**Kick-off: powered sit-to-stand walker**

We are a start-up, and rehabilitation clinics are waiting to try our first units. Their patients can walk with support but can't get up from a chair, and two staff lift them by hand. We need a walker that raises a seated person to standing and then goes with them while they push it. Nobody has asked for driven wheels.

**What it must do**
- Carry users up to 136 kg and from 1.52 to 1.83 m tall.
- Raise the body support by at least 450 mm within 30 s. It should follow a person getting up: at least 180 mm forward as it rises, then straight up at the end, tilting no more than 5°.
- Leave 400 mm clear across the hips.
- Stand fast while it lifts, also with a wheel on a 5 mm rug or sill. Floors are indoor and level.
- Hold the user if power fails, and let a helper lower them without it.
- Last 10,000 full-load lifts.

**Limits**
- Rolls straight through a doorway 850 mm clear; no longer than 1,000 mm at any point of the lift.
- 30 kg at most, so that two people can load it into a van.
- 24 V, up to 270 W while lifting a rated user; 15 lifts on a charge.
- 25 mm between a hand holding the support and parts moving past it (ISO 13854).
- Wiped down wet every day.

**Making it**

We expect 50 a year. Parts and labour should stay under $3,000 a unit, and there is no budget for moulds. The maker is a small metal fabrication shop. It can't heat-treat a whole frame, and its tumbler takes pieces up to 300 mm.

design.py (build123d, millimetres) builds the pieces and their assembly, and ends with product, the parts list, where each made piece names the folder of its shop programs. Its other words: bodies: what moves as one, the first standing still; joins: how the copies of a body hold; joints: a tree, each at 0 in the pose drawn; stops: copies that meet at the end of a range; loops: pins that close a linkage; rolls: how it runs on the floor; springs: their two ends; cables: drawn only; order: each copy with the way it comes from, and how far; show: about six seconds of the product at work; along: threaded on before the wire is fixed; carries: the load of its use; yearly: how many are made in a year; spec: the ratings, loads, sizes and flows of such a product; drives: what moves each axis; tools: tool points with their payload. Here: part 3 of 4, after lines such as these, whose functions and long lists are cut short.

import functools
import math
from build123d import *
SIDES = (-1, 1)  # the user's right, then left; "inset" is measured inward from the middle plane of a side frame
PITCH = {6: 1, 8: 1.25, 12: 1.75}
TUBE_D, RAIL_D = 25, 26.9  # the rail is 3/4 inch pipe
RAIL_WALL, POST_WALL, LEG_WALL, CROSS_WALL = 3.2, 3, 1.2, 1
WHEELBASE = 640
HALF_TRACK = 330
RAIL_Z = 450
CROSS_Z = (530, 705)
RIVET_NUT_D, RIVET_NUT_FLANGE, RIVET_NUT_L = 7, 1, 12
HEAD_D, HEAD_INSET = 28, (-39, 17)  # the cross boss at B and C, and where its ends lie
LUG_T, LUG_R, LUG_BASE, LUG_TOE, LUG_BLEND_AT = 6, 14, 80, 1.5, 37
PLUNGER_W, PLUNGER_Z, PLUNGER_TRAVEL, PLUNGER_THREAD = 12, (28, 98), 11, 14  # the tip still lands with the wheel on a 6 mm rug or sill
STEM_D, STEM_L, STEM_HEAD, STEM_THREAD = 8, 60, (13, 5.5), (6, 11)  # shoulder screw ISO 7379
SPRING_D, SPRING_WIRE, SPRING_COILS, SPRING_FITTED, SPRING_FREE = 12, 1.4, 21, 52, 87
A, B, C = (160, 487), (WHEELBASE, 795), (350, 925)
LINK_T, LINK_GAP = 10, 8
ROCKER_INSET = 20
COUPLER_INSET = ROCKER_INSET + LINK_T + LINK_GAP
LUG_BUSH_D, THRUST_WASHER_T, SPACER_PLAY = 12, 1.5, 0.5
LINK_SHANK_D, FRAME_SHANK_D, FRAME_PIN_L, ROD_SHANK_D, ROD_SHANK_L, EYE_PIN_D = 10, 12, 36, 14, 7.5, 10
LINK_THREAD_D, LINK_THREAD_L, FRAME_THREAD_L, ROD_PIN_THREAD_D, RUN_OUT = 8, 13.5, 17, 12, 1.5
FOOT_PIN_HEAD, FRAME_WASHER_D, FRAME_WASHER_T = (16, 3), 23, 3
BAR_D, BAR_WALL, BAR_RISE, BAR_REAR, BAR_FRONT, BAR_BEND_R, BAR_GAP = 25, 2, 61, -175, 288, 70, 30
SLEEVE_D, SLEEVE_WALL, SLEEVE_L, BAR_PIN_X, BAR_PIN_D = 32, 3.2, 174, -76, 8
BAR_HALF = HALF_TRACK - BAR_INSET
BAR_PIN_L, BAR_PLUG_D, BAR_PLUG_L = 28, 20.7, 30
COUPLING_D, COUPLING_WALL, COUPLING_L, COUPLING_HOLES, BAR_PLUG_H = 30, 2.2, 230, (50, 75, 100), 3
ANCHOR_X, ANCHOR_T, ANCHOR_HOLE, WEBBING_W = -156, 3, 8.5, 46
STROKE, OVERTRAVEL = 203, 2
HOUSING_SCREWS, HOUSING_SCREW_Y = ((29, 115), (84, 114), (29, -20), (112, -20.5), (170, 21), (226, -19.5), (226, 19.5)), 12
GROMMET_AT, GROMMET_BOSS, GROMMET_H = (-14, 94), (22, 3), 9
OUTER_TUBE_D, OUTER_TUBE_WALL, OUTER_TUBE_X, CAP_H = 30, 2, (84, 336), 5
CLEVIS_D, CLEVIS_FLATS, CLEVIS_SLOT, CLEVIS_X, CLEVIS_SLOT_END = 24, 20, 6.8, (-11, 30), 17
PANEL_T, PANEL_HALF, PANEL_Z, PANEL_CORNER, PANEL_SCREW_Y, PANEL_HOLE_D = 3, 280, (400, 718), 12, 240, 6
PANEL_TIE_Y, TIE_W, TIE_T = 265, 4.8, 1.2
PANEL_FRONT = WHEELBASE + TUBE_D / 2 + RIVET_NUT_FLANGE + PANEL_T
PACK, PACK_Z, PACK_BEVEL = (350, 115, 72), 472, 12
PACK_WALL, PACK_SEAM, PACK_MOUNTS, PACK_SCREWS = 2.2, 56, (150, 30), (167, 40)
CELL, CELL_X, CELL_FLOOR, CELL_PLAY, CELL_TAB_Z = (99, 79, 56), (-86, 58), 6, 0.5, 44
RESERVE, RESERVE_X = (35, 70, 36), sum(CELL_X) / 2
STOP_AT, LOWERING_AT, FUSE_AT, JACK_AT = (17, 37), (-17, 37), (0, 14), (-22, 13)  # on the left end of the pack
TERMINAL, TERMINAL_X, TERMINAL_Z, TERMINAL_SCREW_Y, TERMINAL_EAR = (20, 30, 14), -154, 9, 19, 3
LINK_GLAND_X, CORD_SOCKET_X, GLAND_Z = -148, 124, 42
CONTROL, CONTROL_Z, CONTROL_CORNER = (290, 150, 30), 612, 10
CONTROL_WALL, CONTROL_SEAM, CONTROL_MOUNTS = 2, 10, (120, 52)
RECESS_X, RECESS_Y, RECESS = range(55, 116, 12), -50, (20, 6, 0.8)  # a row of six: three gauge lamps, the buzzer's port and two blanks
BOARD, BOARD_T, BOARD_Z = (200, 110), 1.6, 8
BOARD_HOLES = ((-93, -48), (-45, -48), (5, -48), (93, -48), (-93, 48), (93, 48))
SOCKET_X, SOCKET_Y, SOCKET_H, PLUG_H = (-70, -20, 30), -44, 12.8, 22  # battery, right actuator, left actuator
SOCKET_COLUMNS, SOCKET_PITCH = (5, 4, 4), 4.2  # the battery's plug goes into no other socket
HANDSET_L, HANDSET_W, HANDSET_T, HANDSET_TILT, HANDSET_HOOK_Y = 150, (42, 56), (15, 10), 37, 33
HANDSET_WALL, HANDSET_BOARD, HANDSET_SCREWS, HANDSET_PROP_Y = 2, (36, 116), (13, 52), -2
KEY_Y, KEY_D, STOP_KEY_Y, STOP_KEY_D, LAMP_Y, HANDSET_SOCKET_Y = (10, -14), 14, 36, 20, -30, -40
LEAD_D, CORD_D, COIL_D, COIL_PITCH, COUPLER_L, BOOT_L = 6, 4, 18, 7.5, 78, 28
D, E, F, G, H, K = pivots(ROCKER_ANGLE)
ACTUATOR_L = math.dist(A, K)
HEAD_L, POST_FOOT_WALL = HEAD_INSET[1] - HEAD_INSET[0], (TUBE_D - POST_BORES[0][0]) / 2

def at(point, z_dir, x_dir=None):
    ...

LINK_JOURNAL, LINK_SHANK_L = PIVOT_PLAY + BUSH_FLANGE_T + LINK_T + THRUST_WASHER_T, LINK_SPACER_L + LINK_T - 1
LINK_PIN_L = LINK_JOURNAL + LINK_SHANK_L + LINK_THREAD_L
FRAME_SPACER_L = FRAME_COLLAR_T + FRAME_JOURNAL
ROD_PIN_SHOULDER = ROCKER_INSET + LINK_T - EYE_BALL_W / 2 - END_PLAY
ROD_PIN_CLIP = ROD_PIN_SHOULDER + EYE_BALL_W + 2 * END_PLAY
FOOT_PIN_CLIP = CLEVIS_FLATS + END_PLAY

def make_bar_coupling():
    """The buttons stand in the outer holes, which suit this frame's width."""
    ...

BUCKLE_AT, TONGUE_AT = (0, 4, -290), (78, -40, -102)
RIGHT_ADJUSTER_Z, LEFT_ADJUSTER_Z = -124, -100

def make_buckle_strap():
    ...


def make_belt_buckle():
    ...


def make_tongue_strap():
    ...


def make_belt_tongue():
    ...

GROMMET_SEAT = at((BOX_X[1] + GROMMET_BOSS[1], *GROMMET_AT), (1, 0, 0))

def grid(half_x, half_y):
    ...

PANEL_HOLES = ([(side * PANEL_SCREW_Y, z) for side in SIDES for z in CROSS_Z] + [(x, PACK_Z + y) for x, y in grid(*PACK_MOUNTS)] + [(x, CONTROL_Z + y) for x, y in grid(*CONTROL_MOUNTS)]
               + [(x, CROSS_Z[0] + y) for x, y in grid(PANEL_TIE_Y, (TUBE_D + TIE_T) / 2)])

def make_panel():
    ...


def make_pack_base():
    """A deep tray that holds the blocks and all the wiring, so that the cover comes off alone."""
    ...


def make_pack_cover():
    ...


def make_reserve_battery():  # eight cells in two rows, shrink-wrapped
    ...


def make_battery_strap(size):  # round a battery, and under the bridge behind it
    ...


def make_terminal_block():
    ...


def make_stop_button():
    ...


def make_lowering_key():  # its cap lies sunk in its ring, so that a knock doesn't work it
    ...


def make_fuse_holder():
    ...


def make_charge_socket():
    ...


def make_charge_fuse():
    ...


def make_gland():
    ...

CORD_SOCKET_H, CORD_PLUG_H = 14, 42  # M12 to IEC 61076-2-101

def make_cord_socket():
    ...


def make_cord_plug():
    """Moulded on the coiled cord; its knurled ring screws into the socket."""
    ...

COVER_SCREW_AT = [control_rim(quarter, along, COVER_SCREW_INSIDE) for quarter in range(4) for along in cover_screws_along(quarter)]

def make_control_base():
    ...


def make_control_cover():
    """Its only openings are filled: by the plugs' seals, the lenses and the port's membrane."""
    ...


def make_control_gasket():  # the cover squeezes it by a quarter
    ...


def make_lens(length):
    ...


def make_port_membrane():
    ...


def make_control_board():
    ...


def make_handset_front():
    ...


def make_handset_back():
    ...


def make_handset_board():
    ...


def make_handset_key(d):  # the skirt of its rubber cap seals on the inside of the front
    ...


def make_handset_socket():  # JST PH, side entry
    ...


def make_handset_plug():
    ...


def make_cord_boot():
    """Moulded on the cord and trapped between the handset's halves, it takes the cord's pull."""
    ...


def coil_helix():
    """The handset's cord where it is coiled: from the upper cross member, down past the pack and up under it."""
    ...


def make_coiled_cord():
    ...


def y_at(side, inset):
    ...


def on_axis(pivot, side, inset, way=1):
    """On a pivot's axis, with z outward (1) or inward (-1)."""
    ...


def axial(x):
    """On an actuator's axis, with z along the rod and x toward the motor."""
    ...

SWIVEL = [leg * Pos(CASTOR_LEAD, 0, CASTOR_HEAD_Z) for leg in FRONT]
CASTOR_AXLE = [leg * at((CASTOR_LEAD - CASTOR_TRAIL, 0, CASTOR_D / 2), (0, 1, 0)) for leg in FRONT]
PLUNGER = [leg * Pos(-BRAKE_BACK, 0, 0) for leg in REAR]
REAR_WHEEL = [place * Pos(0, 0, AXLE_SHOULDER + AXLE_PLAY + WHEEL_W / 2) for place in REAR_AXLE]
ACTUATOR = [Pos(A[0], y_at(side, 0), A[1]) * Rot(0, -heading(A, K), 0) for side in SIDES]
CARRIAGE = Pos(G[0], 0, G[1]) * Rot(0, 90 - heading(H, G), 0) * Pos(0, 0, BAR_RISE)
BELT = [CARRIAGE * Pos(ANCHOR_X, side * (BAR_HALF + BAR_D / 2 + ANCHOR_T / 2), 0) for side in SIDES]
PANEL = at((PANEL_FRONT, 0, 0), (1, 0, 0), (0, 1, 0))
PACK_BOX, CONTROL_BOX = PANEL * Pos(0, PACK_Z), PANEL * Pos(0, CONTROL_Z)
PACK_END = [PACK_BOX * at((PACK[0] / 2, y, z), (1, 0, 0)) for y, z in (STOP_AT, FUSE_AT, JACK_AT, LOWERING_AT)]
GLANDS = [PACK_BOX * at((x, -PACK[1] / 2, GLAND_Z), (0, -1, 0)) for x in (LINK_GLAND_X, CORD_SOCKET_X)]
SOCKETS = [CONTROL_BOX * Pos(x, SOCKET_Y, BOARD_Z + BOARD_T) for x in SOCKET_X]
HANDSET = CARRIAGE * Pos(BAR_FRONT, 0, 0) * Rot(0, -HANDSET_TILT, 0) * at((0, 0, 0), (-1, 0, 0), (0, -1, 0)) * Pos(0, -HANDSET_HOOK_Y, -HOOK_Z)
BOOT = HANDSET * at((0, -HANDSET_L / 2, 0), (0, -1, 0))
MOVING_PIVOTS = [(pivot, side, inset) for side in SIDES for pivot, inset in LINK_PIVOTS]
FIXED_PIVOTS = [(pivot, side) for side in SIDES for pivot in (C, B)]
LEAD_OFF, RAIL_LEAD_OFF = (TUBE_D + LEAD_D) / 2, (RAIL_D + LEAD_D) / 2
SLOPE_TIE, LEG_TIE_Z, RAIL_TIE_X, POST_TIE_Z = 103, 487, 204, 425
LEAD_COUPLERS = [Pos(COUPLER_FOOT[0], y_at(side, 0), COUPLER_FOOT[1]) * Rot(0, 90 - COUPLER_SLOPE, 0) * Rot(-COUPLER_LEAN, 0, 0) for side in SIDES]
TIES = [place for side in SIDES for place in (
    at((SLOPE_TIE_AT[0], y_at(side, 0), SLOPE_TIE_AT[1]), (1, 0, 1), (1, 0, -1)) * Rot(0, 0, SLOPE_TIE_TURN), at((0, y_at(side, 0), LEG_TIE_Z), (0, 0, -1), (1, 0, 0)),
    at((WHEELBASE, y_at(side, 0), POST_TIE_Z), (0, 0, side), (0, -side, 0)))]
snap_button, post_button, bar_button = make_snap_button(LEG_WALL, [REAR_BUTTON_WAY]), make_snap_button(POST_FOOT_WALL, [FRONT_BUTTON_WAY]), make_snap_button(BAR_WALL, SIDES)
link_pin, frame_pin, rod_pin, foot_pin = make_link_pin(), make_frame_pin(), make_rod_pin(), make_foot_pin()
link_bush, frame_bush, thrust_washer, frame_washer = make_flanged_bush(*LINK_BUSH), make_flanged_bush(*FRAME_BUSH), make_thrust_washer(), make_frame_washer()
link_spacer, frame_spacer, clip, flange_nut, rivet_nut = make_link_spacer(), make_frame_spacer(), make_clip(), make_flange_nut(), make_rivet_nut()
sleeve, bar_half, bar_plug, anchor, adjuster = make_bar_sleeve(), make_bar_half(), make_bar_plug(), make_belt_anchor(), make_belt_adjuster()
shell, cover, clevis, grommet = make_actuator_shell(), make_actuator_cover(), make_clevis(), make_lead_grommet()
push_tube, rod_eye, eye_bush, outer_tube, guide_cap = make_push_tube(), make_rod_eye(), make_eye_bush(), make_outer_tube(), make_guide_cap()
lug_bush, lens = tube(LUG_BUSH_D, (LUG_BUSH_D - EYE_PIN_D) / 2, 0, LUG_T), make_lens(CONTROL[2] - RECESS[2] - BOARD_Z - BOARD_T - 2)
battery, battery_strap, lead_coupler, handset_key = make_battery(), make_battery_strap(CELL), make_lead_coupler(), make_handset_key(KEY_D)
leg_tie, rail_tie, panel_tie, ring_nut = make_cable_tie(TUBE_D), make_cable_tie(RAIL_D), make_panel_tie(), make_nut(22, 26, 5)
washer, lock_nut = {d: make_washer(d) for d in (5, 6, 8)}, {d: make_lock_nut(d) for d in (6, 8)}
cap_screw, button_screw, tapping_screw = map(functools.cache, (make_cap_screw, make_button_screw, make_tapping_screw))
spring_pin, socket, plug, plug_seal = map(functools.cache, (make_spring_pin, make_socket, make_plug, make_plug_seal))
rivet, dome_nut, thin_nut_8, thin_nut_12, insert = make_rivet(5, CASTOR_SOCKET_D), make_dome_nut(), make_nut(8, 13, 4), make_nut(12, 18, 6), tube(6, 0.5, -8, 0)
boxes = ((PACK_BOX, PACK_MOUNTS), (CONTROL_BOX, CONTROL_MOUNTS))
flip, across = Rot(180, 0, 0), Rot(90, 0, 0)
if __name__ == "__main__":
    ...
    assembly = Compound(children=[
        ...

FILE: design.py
        *[on_axis(pivot, side, inset + LINK_T, -1) * thrust_washer for pivot, side, inset in MOVING_PIVOTS],  # Thrust washer
        *[on_axis(pivot, side, inset + LINK_T + THRUST_WASHER_T, -1) * link_spacer for pivot, side, inset in MOVING_PIVOTS],  # Link spacer
        *[on_axis(pivot, side, inset + 2 * LINK_T + LINK_GAP, -1) * washer[8] for pivot, side, inset in MOVING_PIVOTS],  # Link washer
        *[on_axis(pivot, side, inset + 2 * LINK_T + LINK_GAP + 1.6, -1) * lock_nut[8] for pivot, side, inset in MOVING_PIVOTS],  # Link nut
        *[on_axis(pivot, side, inset, way) * frame_bush for pivot, side in FIXED_PIVOTS for inset, way in zip(HEAD_INSET, (1, -1))],  # Frame bush
        *[on_axis(pivot, side, ROCKER_INSET + LINK_T, -1) * frame_pin for pivot, side in FIXED_PIVOTS],  # Frame pin
        *[on_axis(pivot, side, ROCKER_INSET) * frame_spacer for pivot, side in FIXED_PIVOTS],  # Frame spacer
        *[on_axis(pivot, side, ROCKER_INSET - FRAME_SPACER_L) * frame_washer for pivot, side in FIXED_PIVOTS],  # Frame washer
        *[on_axis(pivot, side, ROCKER_INSET - FRAME_SPACER_L - FRAME_WASHER_T) * cap_screw(8, 50) for pivot, side in FIXED_PIVOTS],  # Frame screw
        *[on_axis(K, side, ROCKER_INSET + LINK_T, -1) * rod_pin for side in SIDES],  # Rod pin
        *[on_axis(K, side, ROCKER_INSET) * flange_nut for side in SIDES],  # Rod pin nut
        *[on_axis(K, side, ROCKER_INSET + LINK_T - ROD_PIN_CLIP) * clip for side in SIDES],  # Rod pin clip
        *[on_axis(A, side, LUG_T / 2) * lug_bush for side in SIDES],  # Lug bush
        *[on_axis(A, side, -CLEVIS_FLATS / 2) * foot_pin for side in SIDES],  # Foot pin
        *[on_axis(A, side, FOOT_PIN_CLIP - CLEVIS_FLATS / 2, -1) * clip for side in SIDES],  # Foot pin clip

        *[CARRIAGE * at((0, side * BAR_HALF, 0), (1, 0, 0), (0, -side, 0)) * sleeve for side in SIDES],  # Bar sleeve
        *[CARRIAGE * at((0, side * BAR_HALF, 0), (0, 0, -side), (1, 0, 0)) * bar_half for side in SIDES],  # Bar half
        CARRIAGE * at((BAR_FRONT, 0, 0), (0, 1, 0), (-1, 0, 0)) * make_bar_coupling(),  # Bar coupling-1
        *[CARRIAGE * at((BAR_PIN_X, side * (BAR_HALF + (BAR_PIN_L - SLEEVE_D) / 2), 0), (0, side, 0), (1, 0, 0)) * spring_pin(BAR_PIN_D, BAR_PIN_L) for side in SIDES],  # Bar pin
        *[CARRIAGE * at((BAR_FRONT, side * COUPLING_HOLES[-1], 0), (0, side, 0), (1, 0, 0)) * bar_button for side in SIDES],  # Bar button
        *[CARRIAGE * at((BAR_REAR, side * BAR_HALF, 0), (-1, 0, 0), (0, 1, 0)) * bar_plug for side in SIDES],  # Bar plug
        *[place * anchor for place in BELT],  # Belt anchor
        *[place * at((0, side * ANCHOR_T / 2, 0), (0, side, 0)) * cap_screw(8, 40) for side, place in zip(SIDES, BELT)],  # Anchor bolt
        *[place * at((0, -side * (ANCHOR_T / 2 + BAR_D), 0), (0, -side, 0)) * lock_nut[8] for side, place in zip(SIDES, BELT)],  # Anchor nut
        *[place * Pos(0, 0, z) * adjuster for place, z in zip(BELT, (RIGHT_ADJUSTER_Z, LEFT_ADJUSTER_Z))],  # Belt adjuster
        BELT[0] * make_buckle_strap(),  # Buckle strap-1
        BELT[0] * Pos(*BUCKLE_AT) * make_belt_buckle(),  # Belt buckle-1
        BELT[1] * make_tongue_strap(),  # Tongue strap-1
        BELT[1] * Pos(*TONGUE_AT) * make_belt_tongue(),  # Belt tongue-1

        *[place * shell for place in ACTUATOR],  # Actuator shell
        *[place * cover for place in ACTUATOR],  # Actuator cover
        *[place * at((x, HOUSING_SCREW_Y, z), (0, 1, 0)) * tapping_screw(2.9, 16) for place in ACTUATOR for x, z in HOUSING_SCREWS],  # Housing screw
        *[place * GROMMET_SEAT * grommet for place in ACTUATOR],  # Lead grommet
        *[place * axial(0) * clevis for place in ACTUATOR],  # Clevis
        *[place * axial(0) * outer_tube for place in ACTUATOR],  # Outer tube
        *[place * axial(0) * guide_cap for place in ACTUATOR],  # Guide cap
        *[place * axial(0) * push_tube for place in ACTUATOR],  # Push tube
        *[place * axial(ACTUATOR_L) * rod_eye for place in ACTUATOR],  # Rod eye
        *[on_axis(K, side, 0) * eye_bush for side in SIDES],  # Eye bush

        PANEL * make_panel(),  # Panel-1
        *[PANEL * Pos(y, z, 0) * washer[5] for y, z in PANEL_HOLES[:4]],  # Panel washer
        *[PANEL * Pos(y, z, 1) * button_screw(5, 16) for y, z in PANEL_HOLES[:4]],  # Panel screw
        *[PANEL * Pos(y, z, -PANEL_T - RIVET_NUT_FLANGE) * rivet_nut for y, z in PANEL_HOLES[:4]],  # Panel nut
        *[box * Pos(x, y, 0) * flip * insert for box, mounts in boxes for x, y in grid(*mounts)],  # Box insert
        *[box * Pos(x, y, -PANEL_T) * flip * button_screw(5, 10) for box, mounts in boxes for x, y in grid(*mounts)],  # Box screw
        *[PACK_BOX * Pos(x, y, PACK_SEAM - 3) * flip * tapping_screw(3.5, 16) for x, y in grid(*PACK_SCREWS)],  # Lid screw
        *[CONTROL_BOX * Pos(x, y, CONTROL_SEAM - 3) * flip * tapping_screw(2.9, 9.5) for x, y in COVER_SCREW_AT],  # Cover screw
        PACK_BOX * make_pack_base(),  # Pack base-1
        PACK_BOX * make_pack_cover(),  # Pack cover-1
        *[PACK_BOX * Pos(x, 0, CELL_FLOOR) * Rot(0, 0, turn) * battery for x, turn in zip(CELL_X, (0, 180))],  # Battery
        *[PACK_BOX * Pos(x, 0, 0) * battery_strap for x in CELL_X],  # Battery strap
        PACK_BOX * Pos(RESERVE_X, 0, CELL_FLOOR) * make_reserve_battery(),  # Reserve battery-1
        PACK_BOX * Pos(RESERVE_X, 0, 0) * make_battery_strap(RESERVE),  # Reserve strap-1
        PACK_BOX * Pos(TERMINAL_X, 0, TERMINAL_Z) * make_terminal_block(),  # Terminal block-1
        *[PACK_BOX * Pos(TERMINAL_X, side * TERMINAL_SCREW_Y, TERMINAL_Z + TERMINAL_EAR) * tapping_screw(2.9, 9.5) for side in SIDES],  # Terminal screw
        PACK_END[0] * make_stop_button(),  # Stop button-1
        PACK_END[3] * make_lowering_key(),  # Lowering key-1
        *[place * Pos(0, 0, -PACK_WALL) * flip * ring_nut for place in (PACK_END[0], PACK_END[3])],  # Stop button nut
        PACK_END[1] * make_fuse_holder(),  # Fuse holder-1
        PACK_END[2] * make_charge_socket(),  # Charge socket-1
        PACK_END[2] * Pos(0, 0, -PACK_WALL) * flip * thin_nut_8,  # Charge socket nut-1
        PACK_BOX * at((PACK[0] / 2 - 13, JACK_AT[0] + 1.5, JACK_AT[1]), (1, 0, 0)) * make_charge_fuse(),  # Charge fuse-1
        GLANDS[0] * make_gland(),  # Link gland-1
        GLANDS[1] * make_cord_socket(),  # Cord socket-1
        GLANDS[1] * make_cord_plug(),  # Cord plug-1
        *[place * Pos(0, 0, -PACK_WALL) * flip * thin_nut_12 for place in (*GLANDS, PACK_END[1])],  # Gland nut
        CONTROL_BOX * make_control_base(),  # Control base-1
        CONTROL_BOX * make_control_cover(),  # Control cover-1
        CONTROL_BOX * make_control_gasket(),  # Control gasket-1
        *[CONTROL_BOX * Pos(x, RECESS_Y, CONTROL[2] - RECESS[2]) * lens for x in RECESS_X[:3]],  # Gauge lens
        CONTROL_BOX * Pos(RECESS_X[3], RECESS_Y, CONTROL[2] - CONTROL_WALL) * make_port_membrane(),  # Port membrane-1
        CONTROL_BOX * Pos(0, 0, BOARD_Z) * make_control_board(),  # Control board-1
        *[CONTROL_BOX * Pos(x, y, BOARD_Z + BOARD_T) * tapping_screw(2.9, 8) for x, y in BOARD_HOLES],  # Board screw
        SOCKETS[0] * socket(SOCKET_COLUMNS[0]),  # Supply socket-1
        SOCKETS[0] * plug(SOCKET_COLUMNS[0]),  # Supply plug-1
        SOCKETS[0] * plug_seal(SOCKET_COLUMNS[0]),  # Supply seal-1
        *[place * socket(SOCKET_COLUMNS[1]) for place in SOCKETS[1:]],  # Drive socket
        *[place * plug(SOCKET_COLUMNS[1]) for place in SOCKETS[1:]],  # Drive plug
        *[place * plug_seal(SOCKET_COLUMNS[1]) for place in SOCKETS[1:]],  # Drive seal
        *[place * lead_coupler for place in LEAD_COUPLERS],  # Lead coupler
        *[place * leg_tie for place in TIES],  # Cable tie
        *[at((RAIL_TIE_X, y_at(side, 0), RAIL_Z), (-side, 0, 0), (0, -side, 0)) * rail_tie for side in SIDES],  # Rail tie
        *[at((WHEELBASE, side * PANEL_TIE_Y, CROSS_Z[0]), (0, -1, 0), (1, 0, 0)) * panel_tie for side in SIDES],  # Panel tie
        make_coiled_cord(),  # Coiled cord-1
        HANDSET * make_handset_front(),  # Handset front-1
        HANDSET * make_handset_back(),  # Handset back-1
        HANDSET * Pos(0, 0, -BOARD_T) * make_handset_board(),  # Handset board-1
        *[HANDSET * Pos(0, y, 0) * handset_key for y in KEY_Y],  # Handset key
        HANDSET * Pos(0, STOP_KEY_Y, 0) * make_handset_key(STOP_KEY_D),  # Stop key-1
        HANDSET * Pos(0, LAMP_Y, HANDSET_T[1]) * make_lens(HANDSET_T[1] - 2),  # Handset lens-1

        HANDSET * Pos(0, HANDSET_SOCKET_Y, 0) * make_handset_socket(),  # Handset socket-1
        HANDSET * Pos(0, HANDSET_SOCKET_Y, 0) * make_handset_plug(),  # Handset plug-1
        *[HANDSET * Pos(x, y, -BOARD_T - 2) * flip * tapping_screw(2.2, 9.5) for x, y in grid(*HANDSET_SCREWS)],  # Handset screw
        BOOT * make_cord_boot(),  # Cord boot-1
    ])


# ---------------------------------------------------------------- product

def copies(name, *numbers):
    return [f"{name}-{n}" for n in numbers]


def own(i, *names):
    """The copy of each of these pieces on side i (0 right, 1 left)."""
    return [f"{name}-{i + 1}" for name in names]


def share(i, name, count):
    """Side i's copies of a piece that each side has count times."""
    return copies(name, *range(i * count + 1, (i + 1) * count + 1))


def pivot_set(i, letters, *names):
    return [f"{name}-{5 * i + 1 + 'DEFGH'.index(letter)}" for letter in letters for name in names]


def frame_set(i, letter, *names):
    return [f"{name}-{2 * i + 1 + 'CB'.index(letter)}" for name in names]


def point(place, xyz=(0, 0, 0)):
    return [round(v, 3) for v in (place * Pos(*xyz)).position]


def way(place, xyz=(0, 0, 1)):
    return [round(v, 5) for v in (place * Pos(*xyz)).position - place.position]


def put(names, direction=None, travel=None, **more):
    step = {"put": [names] if isinstance(names, str) else names, **more}
    return step if direction is None else {**step, "from": list(direction), "travel": travel}


def made(folder, material, finish, **more):
    return {"folder": folder, "material": material, "finish": finish, **more}


def unit(name, material, finish, grams, **more):
    return {"bought": name, "material": material, "finish": finish, "grams": grams, **more}


def thread(male, d, pitch, start, end):
    return {"male": male, "d": d, "pitch": pitch, "from": list(start), "to": list(end)}


def along_z(male, d, pitch, start, end):
    return thread(male, d, pitch, (0, 0, start), (0, 0, end))


def route(body, place, corners, radius):
    """Points of a cable that runs through these corners, each rounded to the radius."""
    corners = [Vector(c) for c in corners]
    marks = [(corners[0], (corners[1] - corners[0]).normalized())]
    for before, corner, after in zip(corners, corners[1:], corners[2:]):
        enter, leave = (corner - before).normalized(), (after - corner).normalized()
        setback = radius * math.tan(math.radians(enter.get_angle(leave)) / 2)
        marks += [(corner - enter * setback, enter), (corner + leave * setback, leave)]
    marks.append((corners[-1], marks[-1][1]))
    marks = [m for m, following in zip(marks, marks[1:] + [None]) if following is None or (following[0] - m[0]).dot(m[1]) > 0.2]
    return [[body, point(place, p), way(place, direction)] for p, direction in marks]


def flowing(body, points, ends, count=12):
    """Points of a cable that hangs in a smooth curve through these points; ends: its direction at both."""
    curve = Edge.make_spline(points, tangents=ends)
    return [[body, point(FLOOR, curve @ (k / count)), way(FLOOR, curve % (k / count))] for k in range(1, count + 1)]


def cable(d, finish, *parts):
    return {"d": d, "finish": finish, "through": [mark for part in parts for mark in part]}


NAMES = ("right", "left")
ALU, WHITE, PALE, GREY = "aluminium 6061-T6", "#e6e3d6 paint", "#dddcd8 plastic", "#8c8e8f plastic"
CASTOR, BELT_SET, REAR_WHEEL_SET = "swivel castor 127 mm with M10 stem, 80 kg", "lap belt 46 mm with anchors, adjusters and buckle", "walker wheel 76 x 22, bore 10"
ACTUATOR_SET = ("sealed linear actuator for patient hoists, 24 V 7 A, 3500 N, stroke 203, 7.5 mm/s, IPX4, self-locking, with end cut-outs in the motor circuit, end stops, "
                "safety nut, push-only spline, PTFE-lined spherical eye and Hall encoder")
ACTUATOR_PARTS = {  # 2 kg in all, with the motor and gearing in the housing
    "Actuator shell": ("PA6-GF30", PALE, 850), "Actuator cover": ("PA6-GF30", PALE, 675), "Housing screw": ("steel", "zinc steel", 1), "Lead grommet": ("rubber", "#dddcd8 rubber", 2),
    "Clevis": ("zinc", "#77756f paint", 70), "Outer tube": (ALU, "#dfe0de paint", 125), "Guide cap": ("acetal (POM)", PALE, 10),
    "Push tube": ("stainless steel 304", "chrome", 220), "Rod eye": ("stainless steel 304", "stainless steel", 29), "Eye bush": ("stainless steel 420", "stainless steel", 7)}
CORD_SET = "coiled handset cord, 4 x 0.25 mm2, with moulded M12 plug"
SUPPLY_PLUG, DRIVE_PLUG = (f"overmoulded Mini-Fit Jr plug 2x{columns} with latch and sealing hood, keyed, 9 A a pin" for columns in SOCKET_COLUMNS[:2])
S355, SEALED = "structural steel S355", "#dddcd8 paint"
FLOOR = Location()

pieces = {
    **{name: made(name.lower().replace(" ", "_"), S355, WHITE) for name in (
        "Rear leg", "Front post", "Side rail", "Cross member", "Upright", "Actuator lug", "Pivot head", "Head sleeve", "Top member")},
    **{name: made(name.lower().replace(" ", "_"), ALU, WHITE) for name in ("Driven rocker", "Front rocker", "Short coupler", "Carrier", "Bar sleeve", "Bar coupling", "Bar plug")},
    "Main coupler": made("main_coupler", "aluminium 7075-T6", WHITE),  # its throat bears 190 MPa, so its edges are milled
    "Rear extension": made("rear_extension", ALU, "aluminium"),
    "Front extension": made("front_extension", ALU, "aluminium"),
    "Leg collar": made("leg_collar", "acetal (POM)", GREY),
    "Castor head": made("castor_head", ALU, "black paint"),
    "Brake housing": made("brake_housing", "PA12", GREY),
    "Brake plunger": made("brake_plunger", ALU, "black paint", threads=[along_z(False, STEM_THREAD[0], PITCH[STEM_THREAD[0]], PLUNGER_Z[1], PLUNGER_Z[1] - PLUNGER_THREAD)]),
    "Brake spring": made("brake_spring", "spring steel", "zinc steel"),
    "Axle bush": made("axle_bush", "stainless steel 303", "stainless steel"),
    "Link pin": made("link_pin", "alloy steel 42CrMo4", "blackened steel", threads=[along_z(True, LINK_THREAD_D, PITCH[LINK_THREAD_D], -LINK_JOURNAL - LINK_SHANK_L - RUN_OUT, -LINK_PIN_L)]),
    "Frame pin": made("frame_pin", "alloy steel 42CrMo4", "blackened steel", threads=[along_z(False, 8, 1.25, -FRAME_PIN_L, FRAME_THREAD_L - FRAME_PIN_L)]),
    "Rod pin": made("rod_pin", "alloy steel 42CrMo4", "blackened steel", threads=[along_z(True, ROD_PIN_THREAD_D, PITCH[ROD_PIN_THREAD_D], -ROD_SHANK_L - 1.5 * RUN_OUT, -ROD_PIN_SHOULDER)]),
    "Foot pin": made("foot_pin", "stainless steel 303", "stainless steel"),
    "Link spacer": made("link_spacer", "aluminium 7075-T6", "aluminium"),
    "Thrust washer": made("thrust_washer", "acetal (POM)", "white plastic"),
    "Frame spacer": made("frame_spacer", "alloy steel 42CrMo4", "blackened steel"),
    "Bar half": made("bar_half", ALU, "#57534e paint"),
    "Panel": made("panel", "PC", "clear"),
    **{name: made(name.lower().replace(" ", "_"), "PA12", SEALED) for name in ("Pack base", "Pack cover", "Control base", "Control cover", "Handset front", "Handset back")},
    "Control board": made("control_board", "FR4", "green plastic"),
    "Handset board": made("handset_board", "FR4", "green plastic"),

    **{name: unit(ACTUATOR_SET, *part) for name, part in ACTUATOR_PARTS.items()},
    **{name: unit(f"{ends}-ended V-spring snap button 8 mm for {TUBE_D - 2 * wall:g} mm bore", "spring steel", "zinc steel", grams, flexible=True) for name, ends, wall, grams in (
        ("Snap button", "single", LEG_WALL, 7), ("Post button", "single", POST_FOOT_WALL, 7), ("Bar button", "double", BAR_WALL, 9))},
    **{name: unit(f"spring pin ISO 8752 {size}", "spring steel", "zinc steel", grams) for name, size, grams in (("Band pin", "4x35", 2), ("Bar pin", "8x28", 6.5))},
    "Plunger screw": unit("shoulder screw ISO 7379 8x60, M6", "steel", "blackened steel", 30, threads=[along_z(True, STEM_THREAD[0], PITCH[STEM_THREAD[0]], -STEM_L, -STEM_L - STEM_THREAD[1])]),
    "Plunger bush": unit("flanged plain bush, dry-running polymer, 8x10x8", "acetal (POM)", GREY, 0.5),
    "Plunger cap": unit("push-on cap for a 13 mm screw head", "LDPE", GREY, 1),
    "Rod pin nut": unit("serrated flange nut DIN 6923 M12", "steel", "zinc steel", 21, threads=[along_z(False, 12, 1.75, 0, 12)]),
    "Frame washer": unit("hardened washer 8.4x23x3", "steel", WHITE, 8.5),
    "Panel nut": unit("blind rivet nut M5, flat head", "steel", "zinc steel", 2, threads=[along_z(False, 5, 0.8, RIVET_NUT_FLANGE, -RIVET_NUT_L)]),
    "Castor stem": unit(CASTOR, "steel", "zinc steel", 50, threads=[along_z(True, 10, 1.5, 18, 36.6)]),
    "Castor fork": unit(CASTOR, "steel", "#dcdcd8 paint", 122),
    "Castor axle": unit(CASTOR, "steel", "brass", 18),
    "Castor hub": unit(CASTOR, "PP", "black plastic", 110),
    "Castor tyre": unit(CASTOR, "rubber", "#9a9894 rubber", 115),
    "Rear hub": unit(REAR_WHEEL_SET, "PP", "black plastic", 20),
    "Rear tyre": unit(REAR_WHEEL_SET, "rubber", "#929392 rubber", 65),
    "Leg tip": unit("rubber walker tip for 28 mm tube", "rubber", "#97989c rubber", 30),
    "Link bush": unit("flanged plain bush, PTFE-lined bronze, 14x16x12", "bronze", "bronze", 6),
    "Frame bush": unit("flanged plain bush, PTFE-lined bronze, 18x20x12", "bronze", "bronze", 7),
    "Lug bush": unit("plain bush, PTFE-lined bronze, 10x12x6", "bronze", "bronze", 1.6),
    "Belt anchor": unit(BELT_SET, "steel", "zinc steel", 22),
    "Belt adjuster": unit(BELT_SET, "steel", "chrome", 35),
    "Buckle strap": unit(BELT_SET, "fabric", "black fabric", 70),
    "Tongue strap": unit(BELT_SET, "fabric", "black fabric", 55),
    "Belt buckle": unit(BELT_SET, "steel", "black plastic", 150),
    "Belt tongue": unit(BELT_SET, "steel", "chrome", 20),
    "Battery": unit("sealed lead-acid battery 12 V 2.9 Ah", "ABS", "#2c2d30 plastic", 1150),
    "Battery strap": unit("hook-and-loop strap 16 x 330", "fabric", "black fabric", 4),
    "Reserve battery": unit("primary lithium battery 24 V 1.5 Ah, 8 x CR123A, with blocking diode, 4 A fuse and thermal protection", "PVC", "#3d6fa8 plastic", 145),
    "Reserve strap": unit("hook-and-loop strap 16 x 270", "fabric", "black fabric", 3),
    "Lowering key": unit("push button 22 mm, momentary, one changeover and one make contact, 24 V 20 A", "PA6", "#e0b020 plastic", 35, threads=[along_z(True, 22, 1, 0, -12)]),
    "Terminal block": unit("8-way double-deck spring terminal block, 2.5 mm2, 24 A", "PA6", GREY, 18),
    "Stop button": unit("emergency stop button 22 mm, twist release, normally closed, 24 V 20 A", "PA6", "#c0281e plastic", 45, threads=[along_z(True, 22, 1, 0, -12)]),
    "Stop button nut": unit("ring nut M22x1", "PA6", "black plastic", 2, threads=[along_z(False, 22, 1, 0, 5)]),
    "Fuse holder": unit("panel fuse holder M12 with 15 A fuse 6.3x32", "bakelite", "black plastic", 12, threads=[along_z(True, 12, 1.5, 0, -10)]),
    "Charge socket": {"bought": "JACK 5.5x2.1"},
    "Charge fuse": unit("wire-ended fuse 2 A 125 V, sleeved", "PA6", "black plastic", 0.3),
    "Link gland": {"bought": "GLAND M12", "finish": PALE},
    "Cord socket": unit("sealed panel socket M12, 4-pole, keyed, 4 A", "PA6", PALE, 9, threads=[along_z(True, 12, 1.5, 0, -10), along_z(False, 12, 1, CORD_SOCKET_H, 5)]),
    "Supply socket": unit("Mini-Fit Jr header 2x5, keyed, 9 A a pin", "PA6", "white plastic", 4),
    "Supply plug": unit(SUPPLY_PLUG, "PA6", PALE, 9),
    "Supply seal": unit(SUPPLY_PLUG, "rubber", "#dddcd8 rubber", 4),
    "Drive socket": unit("Mini-Fit Jr header 2x4, keyed, 9 A a pin", "PA6", "white plastic", 3),
    "Drive plug": unit(DRIVE_PLUG, "PA6", PALE, 8),
    "Drive seal": unit(DRIVE_PLUG, "rubber", "#dddcd8 rubber", 3),
    "Control gasket": unit("silicone sealing cord 2 mm, joined to a ring", "silicone", "#8c8e8f rubber", 3),
    "Gauge lens": unit("headed light pipe 3 x 17.6", "PC", "clear", 0.2),
    "Handset lens": unit("headed light pipe 3 x 8", "PC", "clear", 0.1),
    "Port membrane": unit("self-adhesive waterproof acoustic vent of polyester mesh, 10 mm", "fabric", "black fabric", 0.02),
    "Lead coupler": unit("sealed in-line connector, plug and socket, 8-pole, keyed, 24 V 10 A", "PA6", PALE, 30),
    **{name: unit("cable tie 4.8 mm", "PA6", "#ecebe2 plastic", 1, flexible=True) for name in ("Cable tie", "Rail tie", "Panel tie")},
    "Coiled cord": unit(CORD_SET, "TPU", "#dedde2 plastic", 70, flexible=True),
    "Cord plug": unit(CORD_SET, "PA6", PALE, 10, threads=[along_z(True, 12, 1, 5, CORD_SOCKET_H + 0.5)]),
    "Handset key": unit("sealed key switch 12x12 with rubber cap, momentary, 30 V 250 mA", "PA6", "#3d6fa8 plastic", 2),
    "Stop key": unit("sealed key switch 12x12 with rubber cap, latching, normally closed, 30 V 250 mA", "PA6", "#c0281e plastic", 3),
    "Handset socket": unit("JST PH header, 4-pole, side entry, keyed, 2 A", "PA6", "white plastic", 0.3),
    "Handset plug": unit("JST PH plug, 4-pole, keyed, 2 A", "PA6", "white plastic", 0.3),
    "Cord boot": unit("strain relief moulded on 4 mm cord, for a 7 mm hole", "rubber", "#dddcd8 rubber", 2),

    **{name: {"bought": size} for name, size in {
        "Castor rivet": "RIVET 5x35", "Band screw": "TAPPING 2.9x13", "Axle washer": "ISO7089 M6", "Axle nut": "ISO7040 M6",
        "Link washer": "ISO7089 M8", "Link nut": "ISO7040 M8", "Anchor nut": "ISO7040 M8", "Panel washer": "ISO7089 M5", "Panel screw": "ISO7380 M5x16",
        "Box insert": "INSERT M5x8", "Box screw": "ISO7380 M5x10", "Lid screw": "TAPPING 3.5x16", "Cover screw": "TAPPING 2.9x9.5", "Charge socket nut": "ISO4035 M8x1", "Gland nut": "ISO4035 M12x1.5",
        "Board screw": "TAPPING 2.9x8", "Terminal screw": "TAPPING 2.9x9.5", "Handset screw": "TAPPING 2.2x9.5"}.items()},
    **{name: {"bought": size, "finish": "blackened steel"} for name, size in {"Castor nut": "DIN1587 M10", "Frame screw": "ISO4762 M8x50", "Anchor bolt": "ISO4762 M8x40"}.items()},
    **{name: {"bought": size, "finish": "zinc steel"} for name, size in {"Axle screw": "ISO7380 M6x60", "Rod pin clip": "DIN6799 8", "Foot pin clip": "DIN6799 8"}.items()},
}

PIN_SET = ("Link pin", "Thrust washer", "Link spacer", "Link washer", "Link nut")
FRAME_PIN_SET = ("Frame pin", "Frame spacer", "Frame washer", "Frame screw")
ROD_PARTS = ("Push tube", "Rod eye", "Eye bush")
HANDSET_COPIES = (own(0, "Handset front", "Handset back", "Handset board", "Stop key", "Handset lens", "Handset socket", "Handset plug", "Cord boot")
                  + copies("Handset key", 1, 2) + copies("Handset screw", 1, 2, 3, 4))
BELTS = (own(0, "Belt anchor", "Belt adjuster", "Buckle strap", "Belt buckle"), own(1, "Belt anchor", "Belt adjuster") + own(0, "Tongue strap", "Belt tongue"))
bodies = {"frame": [], "carriage": ["Bar coupling-1", *HANDSET_COPIES]}
joins = [["Upright-1", cross, "weld"] for cross in copies("Cross member", 1, 2)]  # all welds are TIG
joints, loops, stops, springs, drives, cables, order = ([] for _ in range(7))

for i, (side, name) in enumerate(zip(SIDES, NAMES)):
    actuator, across = ACTUATOR[i], [0, 1, 0]
    rod_way = way(actuator, (1, 0, 0))
    bodies["carriage"] += own(i, "Carrier", "Bar sleeve", "Bar half", "Bar pin", "Bar button", "Bar plug", "Anchor bolt", "Anchor nut") + pivot_set(i, "GH", *PIN_SET) + BELTS[i]
    bodies.update({
        f"{name} rocker": own(i, "Driven rocker", "Rod pin", "Rod pin nut", "Rod pin clip") + pivot_set(i, "DE", "Link bush") + frame_set(i, "C", *FRAME_PIN_SET),
        f"{name} front rocker": own(i, "Front rocker") + pivot_set(i, "F", "Link bush") + frame_set(i, "B", *FRAME_PIN_SET),
        f"{name} coupler": own(i, "Main coupler") + pivot_set(i, "DF", *PIN_SET) + pivot_set(i, "G", "Link bush"),
        f"{name} short coupler": own(i, "Short coupler") + pivot_set(i, "E", *PIN_SET) + pivot_set(i, "H", "Link bush"),
        f"{name} actuator": own(i, *(part for part in ACTUATOR_PARTS if part not in (*ROD_PARTS, "Housing screw")), "Foot pin", "Foot pin clip") + share(i, "Housing screw", len(HOUSING_SCREWS)),
        f"{name} rod": own(i, *ROD_PARTS),
        f"{name} fork": own(i, "Castor fork", "Castor axle"),
        f"{name} castor wheel": own(i, "Castor hub", "Castor tyre"),
        f"{name} brake slide": own(i, "Brake plunger", "Plunger screw", "Plunger cap", "Axle bush", "Axle washer", "Axle screw", "Axle nut"),
        f"{name} rear wheel": own(i, "Rear hub", "Rear tyre")})

    def pivot(letter, place, on, moves, inset):
        return {"name": f"{name} {letter}", "type": "hinge", "on": on, "moves": moves, "at": [place[0], y_at(side, inset), place[1]], "axis": across}

    def closing(place, first, second, inset):
        return {"between": [first, second], "at": [place[0], y_at(side, inset), place[1]], "axis": across}

    outer, inner = ROCKER_INSET + LINK_T / 2, COUPLER_INSET + LINK_T / 2
    joints += [
        pivot("A", A, "frame", f"{name} actuator", 0),
        {"name": f"{name} lift", "type": "slide", "on": f"{name} actuator", "moves": f"{name} rod", "at": point(actuator, (OUTER_TUBE_X[1], 0, 0)), "axis": rod_way, "range": [-OVERTRAVEL, STROKE + OVERTRAVEL]},
        pivot("C", C, "frame", f"{name} rocker", sum(HEAD_INSET) / 2),
        pivot("B", B, "frame", f"{name} front rocker", sum(HEAD_INSET) / 2),
        pivot("D", D, f"{name} rocker", f"{name} coupler", outer),
        pivot("E", E, f"{name} rocker", f"{name} short coupler", outer),
        {"name": f"{name} swivel", "type": "hinge", "on": "frame", "moves": f"{name} fork", "at": point(SWIVEL[i], (0, 0, -6)), "axis": [0, 0, 1]},
        {"name": f"{name} castor", "type": "hinge", "on": f"{name} fork", "moves": f"{name} castor wheel", "at": point(CASTOR_AXLE[i]), "axis": across},
        {"name": f"{name} brake", "type": "slide", "on": "frame", "moves": f"{name} brake slide", "at": point(PLUNGER[i], (0, 0, 90)), "axis": [0, 0, 1], "range": [0, PLUNGER_TRAVEL]},
        {"name": f"{name} wheel", "type": "hinge", "on": f"{name} brake slide", "moves": f"{name} rear wheel", "at": point(REAR_WHEEL[i]), "axis": across}]
    loops += [closing(K, f"{name} rod", f"{name} rocker", 0), closing(F, f"{name} front rocker", f"{name} coupler", outer), closing(H, f"{name} short coupler", "carriage", inner)]
    if i == 0:
        joints.append(pivot("G", G, f"{name} coupler", "carriage", inner))
    else:
        loops.append(closing(G, f"{name} coupler", "carriage", inner))
    stops += [{"joint": f"{name} {joint}", "at": end, "between": own(i, *pair)} for joint, end, *pair in (
        ("lift", -OVERTRAVEL, "Push tube", "Outer tube"), ("lift", STROKE + OVERTRAVEL, "Push tube", "Guide cap"),
        ("brake", 0, "Plunger screw", "Plunger bush"), ("brake", PLUNGER_TRAVEL, "Brake plunger", "Brake housing"))]
    springs.append({"copy": own(i, "Brake spring")[0], "from": [f"{name} brake slide", point(PLUNGER[i], (0, 0, PLUNGER_Z[1]))], "to": ["frame", point(PLUNGER[i], (0, 0, PLUNGER_Z[1] + SPRING_FITTED))]})
    # The actuator gives 3500 N, and 4400 N at 7 A; 136 kg ask 2750 N at most, and the board stops it at force_limit. It only pushes: the bar comes down by its weight, and stops on what is in its way.
    drives.append({"joint": f"{name} lift", "by": own(i, "Actuator shell", "Push tube"), "rated": 3500, "peak": 4400, "speed": 7.5})

    rear_collar, front_collar = copies("Leg collar", i + 1, i + 3)
    leg, post, top_member = own(i, "Rear leg", "Front post", "Top member")
    heads, sleeves = share(i, "Pivot head", 2), share(i, "Head sleeve", 2)
    joins += [[*pair, "weld"] for pair in (own(i, "Side rail", "Rear leg"), own(i, "Side rail", "Front post"), own(i, "Actuator lug", "Side rail"), *zip(sleeves, (leg, post)), *zip(heads, sleeves),
                                           *((top_member, head) for head in heads), ("Cross member-1", post), ("Cross member-2", post), own(i, "Bar sleeve", "Carrier"))]
    joins += [[*own(i, "Plunger screw", "Brake plunger"), "glue"]]  # thread locker
    joins += [[*pair, "press"] for pair in (
        own(i, "Band pin", "Rear extension"), own(i, "Bar pin", "Bar sleeve"), own(i, "Leg tip", "Rear extension"), own(i, "Plunger bush", "Brake housing"), own(i, "Plunger cap", "Plunger screw"),
        own(i, "Lug bush", "Actuator lug"), *((bush, heads[k // 2]) for k, bush in enumerate(share(i, "Frame bush", 4))), *zip(share(i, "Frame pin", 2), own(i, "Driven rocker", "Front rocker")),
        *(pivot_set(i, letter, "Link spacer", "Link pin") for letter in "DEFGH"),
        *zip(pivot_set(i, "DEFGH", "Link bush"), own(i, "Driven rocker", "Driven rocker", "Front rocker", "Main coupler", "Short coupler")))]
    joins += [[*pair, "snap"] for pair in (
        own(i, "Snap button", "Rear leg"), own(i, "Post button", "Front post"), own(i, "Bar button", "Bar half"), (rear_collar, *own(i, "Rear extension")), (front_collar, *own(i, "Front extension")),
        own(i, "Rod pin clip", "Rod pin"), own(i, "Foot pin clip", "Foot pin"), own(i, "Drive plug", "Drive socket"))]
    joins += [[*own(i, "Brake housing", "Rear extension"), "clamp"], [*own(i, "Drive socket"), "Control board-1", "solder"]]
    joins += [[*own(i, "Battery strap"), host, "tie"] for host in (*own(i, "Battery"), "Pack base-1")]
    joins += [[nut, f"Cross member-{n}", "crimp"] for n, nut in enumerate(share(i, "Panel nut", 2), 1)]
    joins += [[tie, host, "tie"] for tie, host in zip(share(i, "Cable tie", 3), (leg, leg, post))] + [[share(i, "Cable tie", 3)[0], *own(i, "Lead coupler"), "tie"]]
    joins += [[*own(i, "Rail tie", "Side rail"), "tie"], [*own(i, "Panel tie"), "Cross member-1", "tie"]]

# Machine screws and nuts with no lock of their own have a locking patch
joins += [[f"Box insert-{n}", "Pack base-1" if n <= 4 else "Control base-1", "press"] for n in range(1, 9)]  # knurled, and melted in
joins += [["Supply socket-1", "Control board-1", "solder"], ["Supply plug-1", "Supply socket-1", "snap"], ["Charge fuse-1", "Charge socket-1", "solder"]]
joins += [[part, "Handset board-1", "solder"] for part in (*copies("Handset key", 1, 2), "Stop key-1", "Handset socket-1")] + [["Handset plug-1", "Handset socket-1", "snap"]]
joins += [[lens, "Control cover-1", "glue"] for lens in copies("Gauge lens", 1, 2, 3)] + [["Handset lens-1", "Handset front-1", "glue"], ["Port membrane-1", "Control cover-1", "glue"]]
joins += [["Reserve strap-1", host, "tie"] for host in ("Reserve battery-1", "Pack base-1")]
joins += [["Handset back-1", "Bar coupling-1", "snap"]]  # it swings on the bar, and is unhooked for use

# Supply: two 12 V blocks in series give 24 V, 9 A lifting and 14 A at most, through the 15 A fuse, the lowering key's rest contact and the pack's stop button, which so cuts both drives and is the main switch.
#   From the terminal block the link cable (two cores of 0.75 mm2 a pole, four for the handset, one for charging and one for the lowering key) takes it to the supply socket.
# Reserve, 24 V 3 A for the half minute of one lowering: while a helper holds the lowering key, it takes the place of blocks and fuse, and the key's second contact pulls in both "down" relays.
#   Both actuators so always come down together, with their encoders alive, and the handset isn't needed. Should the controller not start, that contact turns on both MOSFETs, and the motors run in parallel.
# Charging: a plug-in 24 V lead-acid charger, 1 A, through the charge socket, its 2 A fuse and a diode on the board. While it is plugged in, no relay can pull in.
# Handset, 24 V 70 mA through the coiled cord: its latching stop key and then a hold-to-run key lie in series with the relays' coils, so that no motor runs without them,
#   whatever the controller does. Its lamp and the board's buzzer warn from 23.5 V down, three lamps on the box show the charge, and under 22 V the controller only lowers.
# 5 V, 60 mA, for the controller and the Hall encoders: from the board's regulator, which only a pressed key feeds, so that nothing drains the blocks at rest.
# Each motor: two reversing relays and a MOSFET on the board, through its socket, cable, in-line coupler and short lead (2 x 1 mm2). A comparator limits its current.
#   The controller sets that limit from the encoders' count, so that it follows force_limit: 2.9 A with the bar down, 5.7 A at 60 mm of stroke. Left to itself it falls to 2.2 A; it can't pass 7 A.
#   The actuator's own limit switches break its current at both ends. Six more cores carry the encoder's supply and pulses and the two end signals.
#   The controller is to keep both counts within 1 mm, store them as its supply fades, and stop both motors when one stalls; of its firmware only the limit's table is given
# The relays short an idle motor, and the actuators lock themselves; neither can be released alone. No fan is fitted.
JACKET, RED, BLACK, BLUE = "#e4e4df plastic", "red plastic", "black plastic", "blue plastic"
BEND, FLEX_BEND = 3.2 * LEAD_D, 3.6 * LEAD_D  # where a lead lies still, and where the actuator's swing flexes it
LEAD_LOOP, LEAD_BOW = (32, 57), 9  # how far an actuator's lead runs on from its grommet and from its tie before it turns, and how far it bows aside on the way
PLUG_OUT = [point(place, (0, 0, SOCKET_H + PLUG_H)) for place in SOCKETS]
for i, (side, name) in enumerate(zip(SIDES, NAMES)):
    actuator, body, tie = ACTUATOR[i], f"{name} actuator", TIES[3 * i]
    along = [(LEAD_OFF, 0, 526), (LEAD_OFF, 0, 467), (58, 0, 468), (98, 15, 463), (145, RAIL_LEAD_OFF, RAIL_Z), (285, RAIL_LEAD_OFF, RAIL_Z), (350, 15, 431), (420, 17, 448),
             (WHEELBASE, RAIL_LEAD_OFF, RAIL_Z), (WHEELBASE, LEAD_OFF, 429), (WHEELBASE, LEAD_OFF, 412)]
    loop = [(WHEELBASE, -HALF_TRACK + LEAD_OFF, 372), (702, -215, 322), (742, -110, 330), (750, SOCKET_X[1], 420)] if i == 0 else [(WHEELBASE, HALF_TRACK - LEAD_OFF, 380), (715, 215, 372), (750, SOCKET_X[2], 372)]
    plug_out = PLUG_OUT[i + 1]
    grommet, tied = actuator * GROMMET_SEAT, tie * Pos(LEAD_OFF, 0, 4)
    turns = [point(grommet, (0, 0, GROMMET_H + LEAD_LOOP[0])), point(Pos(0, LEAD_BOW, 0) * tied, (0, 0, LEAD_LOOP[1]))]
    marks = route("frame", FLOOR, [point(grommet), *turns, point(tied, (0, 0, TIE_W)), point(tied)], FLEX_BEND)
    cables.append(cable(LEAD_D, JACKET, [[body, *mark[1:]] for mark in marks[:2]], marks[2:]))
    cables.append(cable(LEAD_D, JACKET, route("frame", FLOOR, [point(LEAD_COUPLERS[i], (0, 0, -14)), *((x, y_at(side, inset), z) for x, inset, z in along)], BEND),
                        route("frame", FLOOR, [(WHEELBASE, y_at(side, LEAD_OFF), 411), *loop, (742, *plug_out[1:]), plug_out], 2 * BEND)))

TERMINAL_TOP = TERMINAL_Z + TERMINAL[2]
TAB_X, TAB_Z, PACK_WALL_X = (CELL_X[0] + CELL[0] / 2 + 6, CELL_X[1] - CELL[0] / 2 - 6), CELL_FLOOR + CELL_TAB_Z, PACK[0] / 2
KEY_BACK, RESERVE_LEAD_Z = PACK_WALL_X - 42, CELL_FLOOR + RESERVE[2] - 6
cables.append(cable(LEAD_D, JACKET, route("frame", FLOOR, [PLUG_OUT[0], (736, *PLUG_OUT[0][1:]), (738, -72, 420), (725, -80, 368), (PANEL_FRONT + GLAND_Z, LINK_GLAND_X, 368),
                                                           *(point(PACK_BOX, (LINK_GLAND_X, 0, z)) for z in (GLAND_Z, TERMINAL_TOP))], BEND)))
for d, finish, corners in (
        (2.6, BLUE, [(TAB_X[0], -25, TAB_Z), (TAB_X[1], -25, TAB_Z)]),
        (2.6, BLACK, [(TAB_X[0], 25, TAB_Z), (-19, 25, TAB_Z), (-19, 45, TAB_Z), (-146, 45, TAB_Z), (-146, 11, TAB_Z), (-146, 11, TERMINAL_TOP)]),
        (2.6, RED, [(TAB_X[1], 25, TAB_Z), (-9, 25, TAB_Z), (-9, 45, TAB_Z), (115, 45, TAB_Z), (115, 45, FUSE_AT[1]), (115, *FUSE_AT), (PACK_WALL_X - 40, *FUSE_AT)]),
        (2.6, RED, [(144, FUSE_AT[0] - 5, FUSE_AT[1]), (144, -15, FUSE_AT[1]), (123, -15, FUSE_AT[1]), (123, -15, 31), (KEY_BACK, -15, 31)]),
        (2.6, RED, [(KEY_BACK, -11, LOWERING_AT[1]), (123, -11, LOWERING_AT[1]), (123, 11, STOP_AT[1]), (KEY_BACK, 11, STOP_AT[1])]),
        (2.6, RED, [(KEY_BACK, 22, STOP_AT[1]), (123, 22, STOP_AT[1]), (123, 50, TAB_Z), (-151, 50, TAB_Z), (-151, 11, TAB_Z), (-151, 11, TERMINAL_TOP)]),
        (2, RED, [(0, RESERVE[1] / 2, RESERVE_LEAD_Z), (0, 44, RESERVE_LEAD_Z), (119, 44, RESERVE_LEAD_Z), (119, -23, RESERVE_LEAD_Z), (KEY_BACK, -23, RESERVE_LEAD_Z)]),
        (2, BLACK, [(-28, RESERVE[1] / 2, RESERVE_LEAD_Z), (-28, 44, RESERVE_LEAD_Z), (-154, 44, RESERVE_LEAD_Z), (-154, 8, RESERVE_LEAD_Z), (-154, 8, TERMINAL_TOP)]),
        (3, JACKET, [(KEY_BACK, LOWERING_AT[0], 43), (119, LOWERING_AT[0], 43), (119, 52, 43), (-157, 52, 43), (-157, -2, 43), (-157, -2, TERMINAL_TOP)]),
        (1.6, RED, [(PACK_WALL_X - 21, JACK_AT[0] + 1.5, JACK_AT[1]), (128, JACK_AT[0] + 1.5, JACK_AT[1]), (128, 46, 26), (-158, 46, 29), (-158, 11, 29), (-158, 11, TERMINAL_TOP)]),
        (1.6, BLACK, [(PACK_WALL_X - 13, JACK_AT[0], JACK_AT[1] + 2.5), (131, JACK_AT[0], JACK_AT[1] + 2.5), (131, 50, 26), (-160, 50, 29), (-160, 6, 29), (-160, 6, TERMINAL_TOP)]),
        (CORD_D, JACKET, [(CORD_SOCKET_X, 10 - PACK[1] / 2, GLAND_Z), (CORD_SOCKET_X, -34, GLAND_Z), (113, -8, 56), (113, 47, 56), (-156, 47, 56), (-158, -9, 56), (-158, -9, TERMINAL_TOP)])):
    cables.append(cable(d, finish, route("frame", PACK_BOX, corners, 3.1 * d)))
coil, boot_end = coil_helix(), point(BOOT, (0, 0, BOOT_L))
cables.append(cable(CORD_D, JACKET, route("carriage", FLOOR, [point(HANDSET, (0, HANDSET_SOCKET_Y - 8.2, 2.4)), point(BOOT, (0, 0, -8)), boot_end], BEND),
                    flowing("frame", [boot_end, (588, -35, 682), (608, -90, 696), (632, -140, 724), (662, -176, 723), coil @ 0], [way(BOOT), (0.3, -0.1, -1)])))

UP, DOWN, AHEAD, BEHIND, LEFT, RIGHT = (0, 0, 1), (0, 0, -1), (1, 0, 0), (-1, 0, 0), (0, 1, 0), (0, -1, 0)


def group(name, *steps):
    order.append({"group": name, "steps": list(steps)})
    return f"@{name}"


def lift(to, seconds):
    return {"move": {f"{name} lift": to for name in NAMES}, "seconds": seconds}


def side_frame(i):
    steps = [put(own(i, "Front post")), put(own(i, "Side rail"), BEHIND, 40), put(own(i, "Rear leg"), BEHIND, 40), put(own(i, "Actuator lug"), UP, 40)]
    for letter, along in (("C", (1, 0, 1)), ("B", UP)):
        steps += [put(frame_set(i, letter, "Head sleeve"), along, 40), put(frame_set(i, letter, "Pivot head"), along, 30)]
    return [*steps, put(own(i, "Top member"), (0, SIDES[i], 0), 40)]


def linkage(i, name):
    """Built lying flat, on a fixture that holds the pivots where they are with the bar lowered. Each link comes with its pins captive, and gets its nuts at once."""
    out, inward = (0, SIDES[i], 0), (0, -SIDES[i], 0)

    def link(piece, letters, *more):
        return group(f"{name} {piece.lower()}", put(own(i, piece)), put(pivot_set(i, letters, "Link bush"), out, 15), put(pivot_set(i, letters, "Link pin"), out, 55),
                     put(pivot_set(i, letters, "Thrust washer"), inward, 40), put(pivot_set(i, letters, "Link spacer"), inward, 40), *more)

    def stub(letter):
        return put(frame_set(i, letter, "Frame pin"), inward, 45), put(frame_set(i, letter, "Frame spacer"), out, 35)

    def nuts(letters):
        return put(pivot_set(i, letters, "Link washer"), inward, 25), put(pivot_set(i, letters, "Link nut"), inward, 25)

    return group(f"{name} linkage", put(link("Main coupler", "G")),
                 put(link("Driven rocker", "DE", put(own(i, "Rod pin"), inward, 50), put(own(i, "Rod pin nut"), out, 35), *stub("C")), out, 40), *nuts("D"),
                 put(link("Front rocker", "F", *stub("B")), out, 40), *nuts("F"), put(link("Short coupler", "H"), inward, 40), *nuts("E"), put(saddles[i], inward, 40), *nuts("GH"))


order += [*side_frame(0), put(copies("Cross member", 1, 2), LEFT, 40), put("Upright-1", LEFT, 360)]
order.append(put(group("left frame", *side_frame(1)), LEFT, 40))
saddles = [group(f"{name} saddle", put(own(i, "Carrier")), put(own(i, "Bar sleeve"), UP, 30)) for i, name in enumerate(NAMES)]
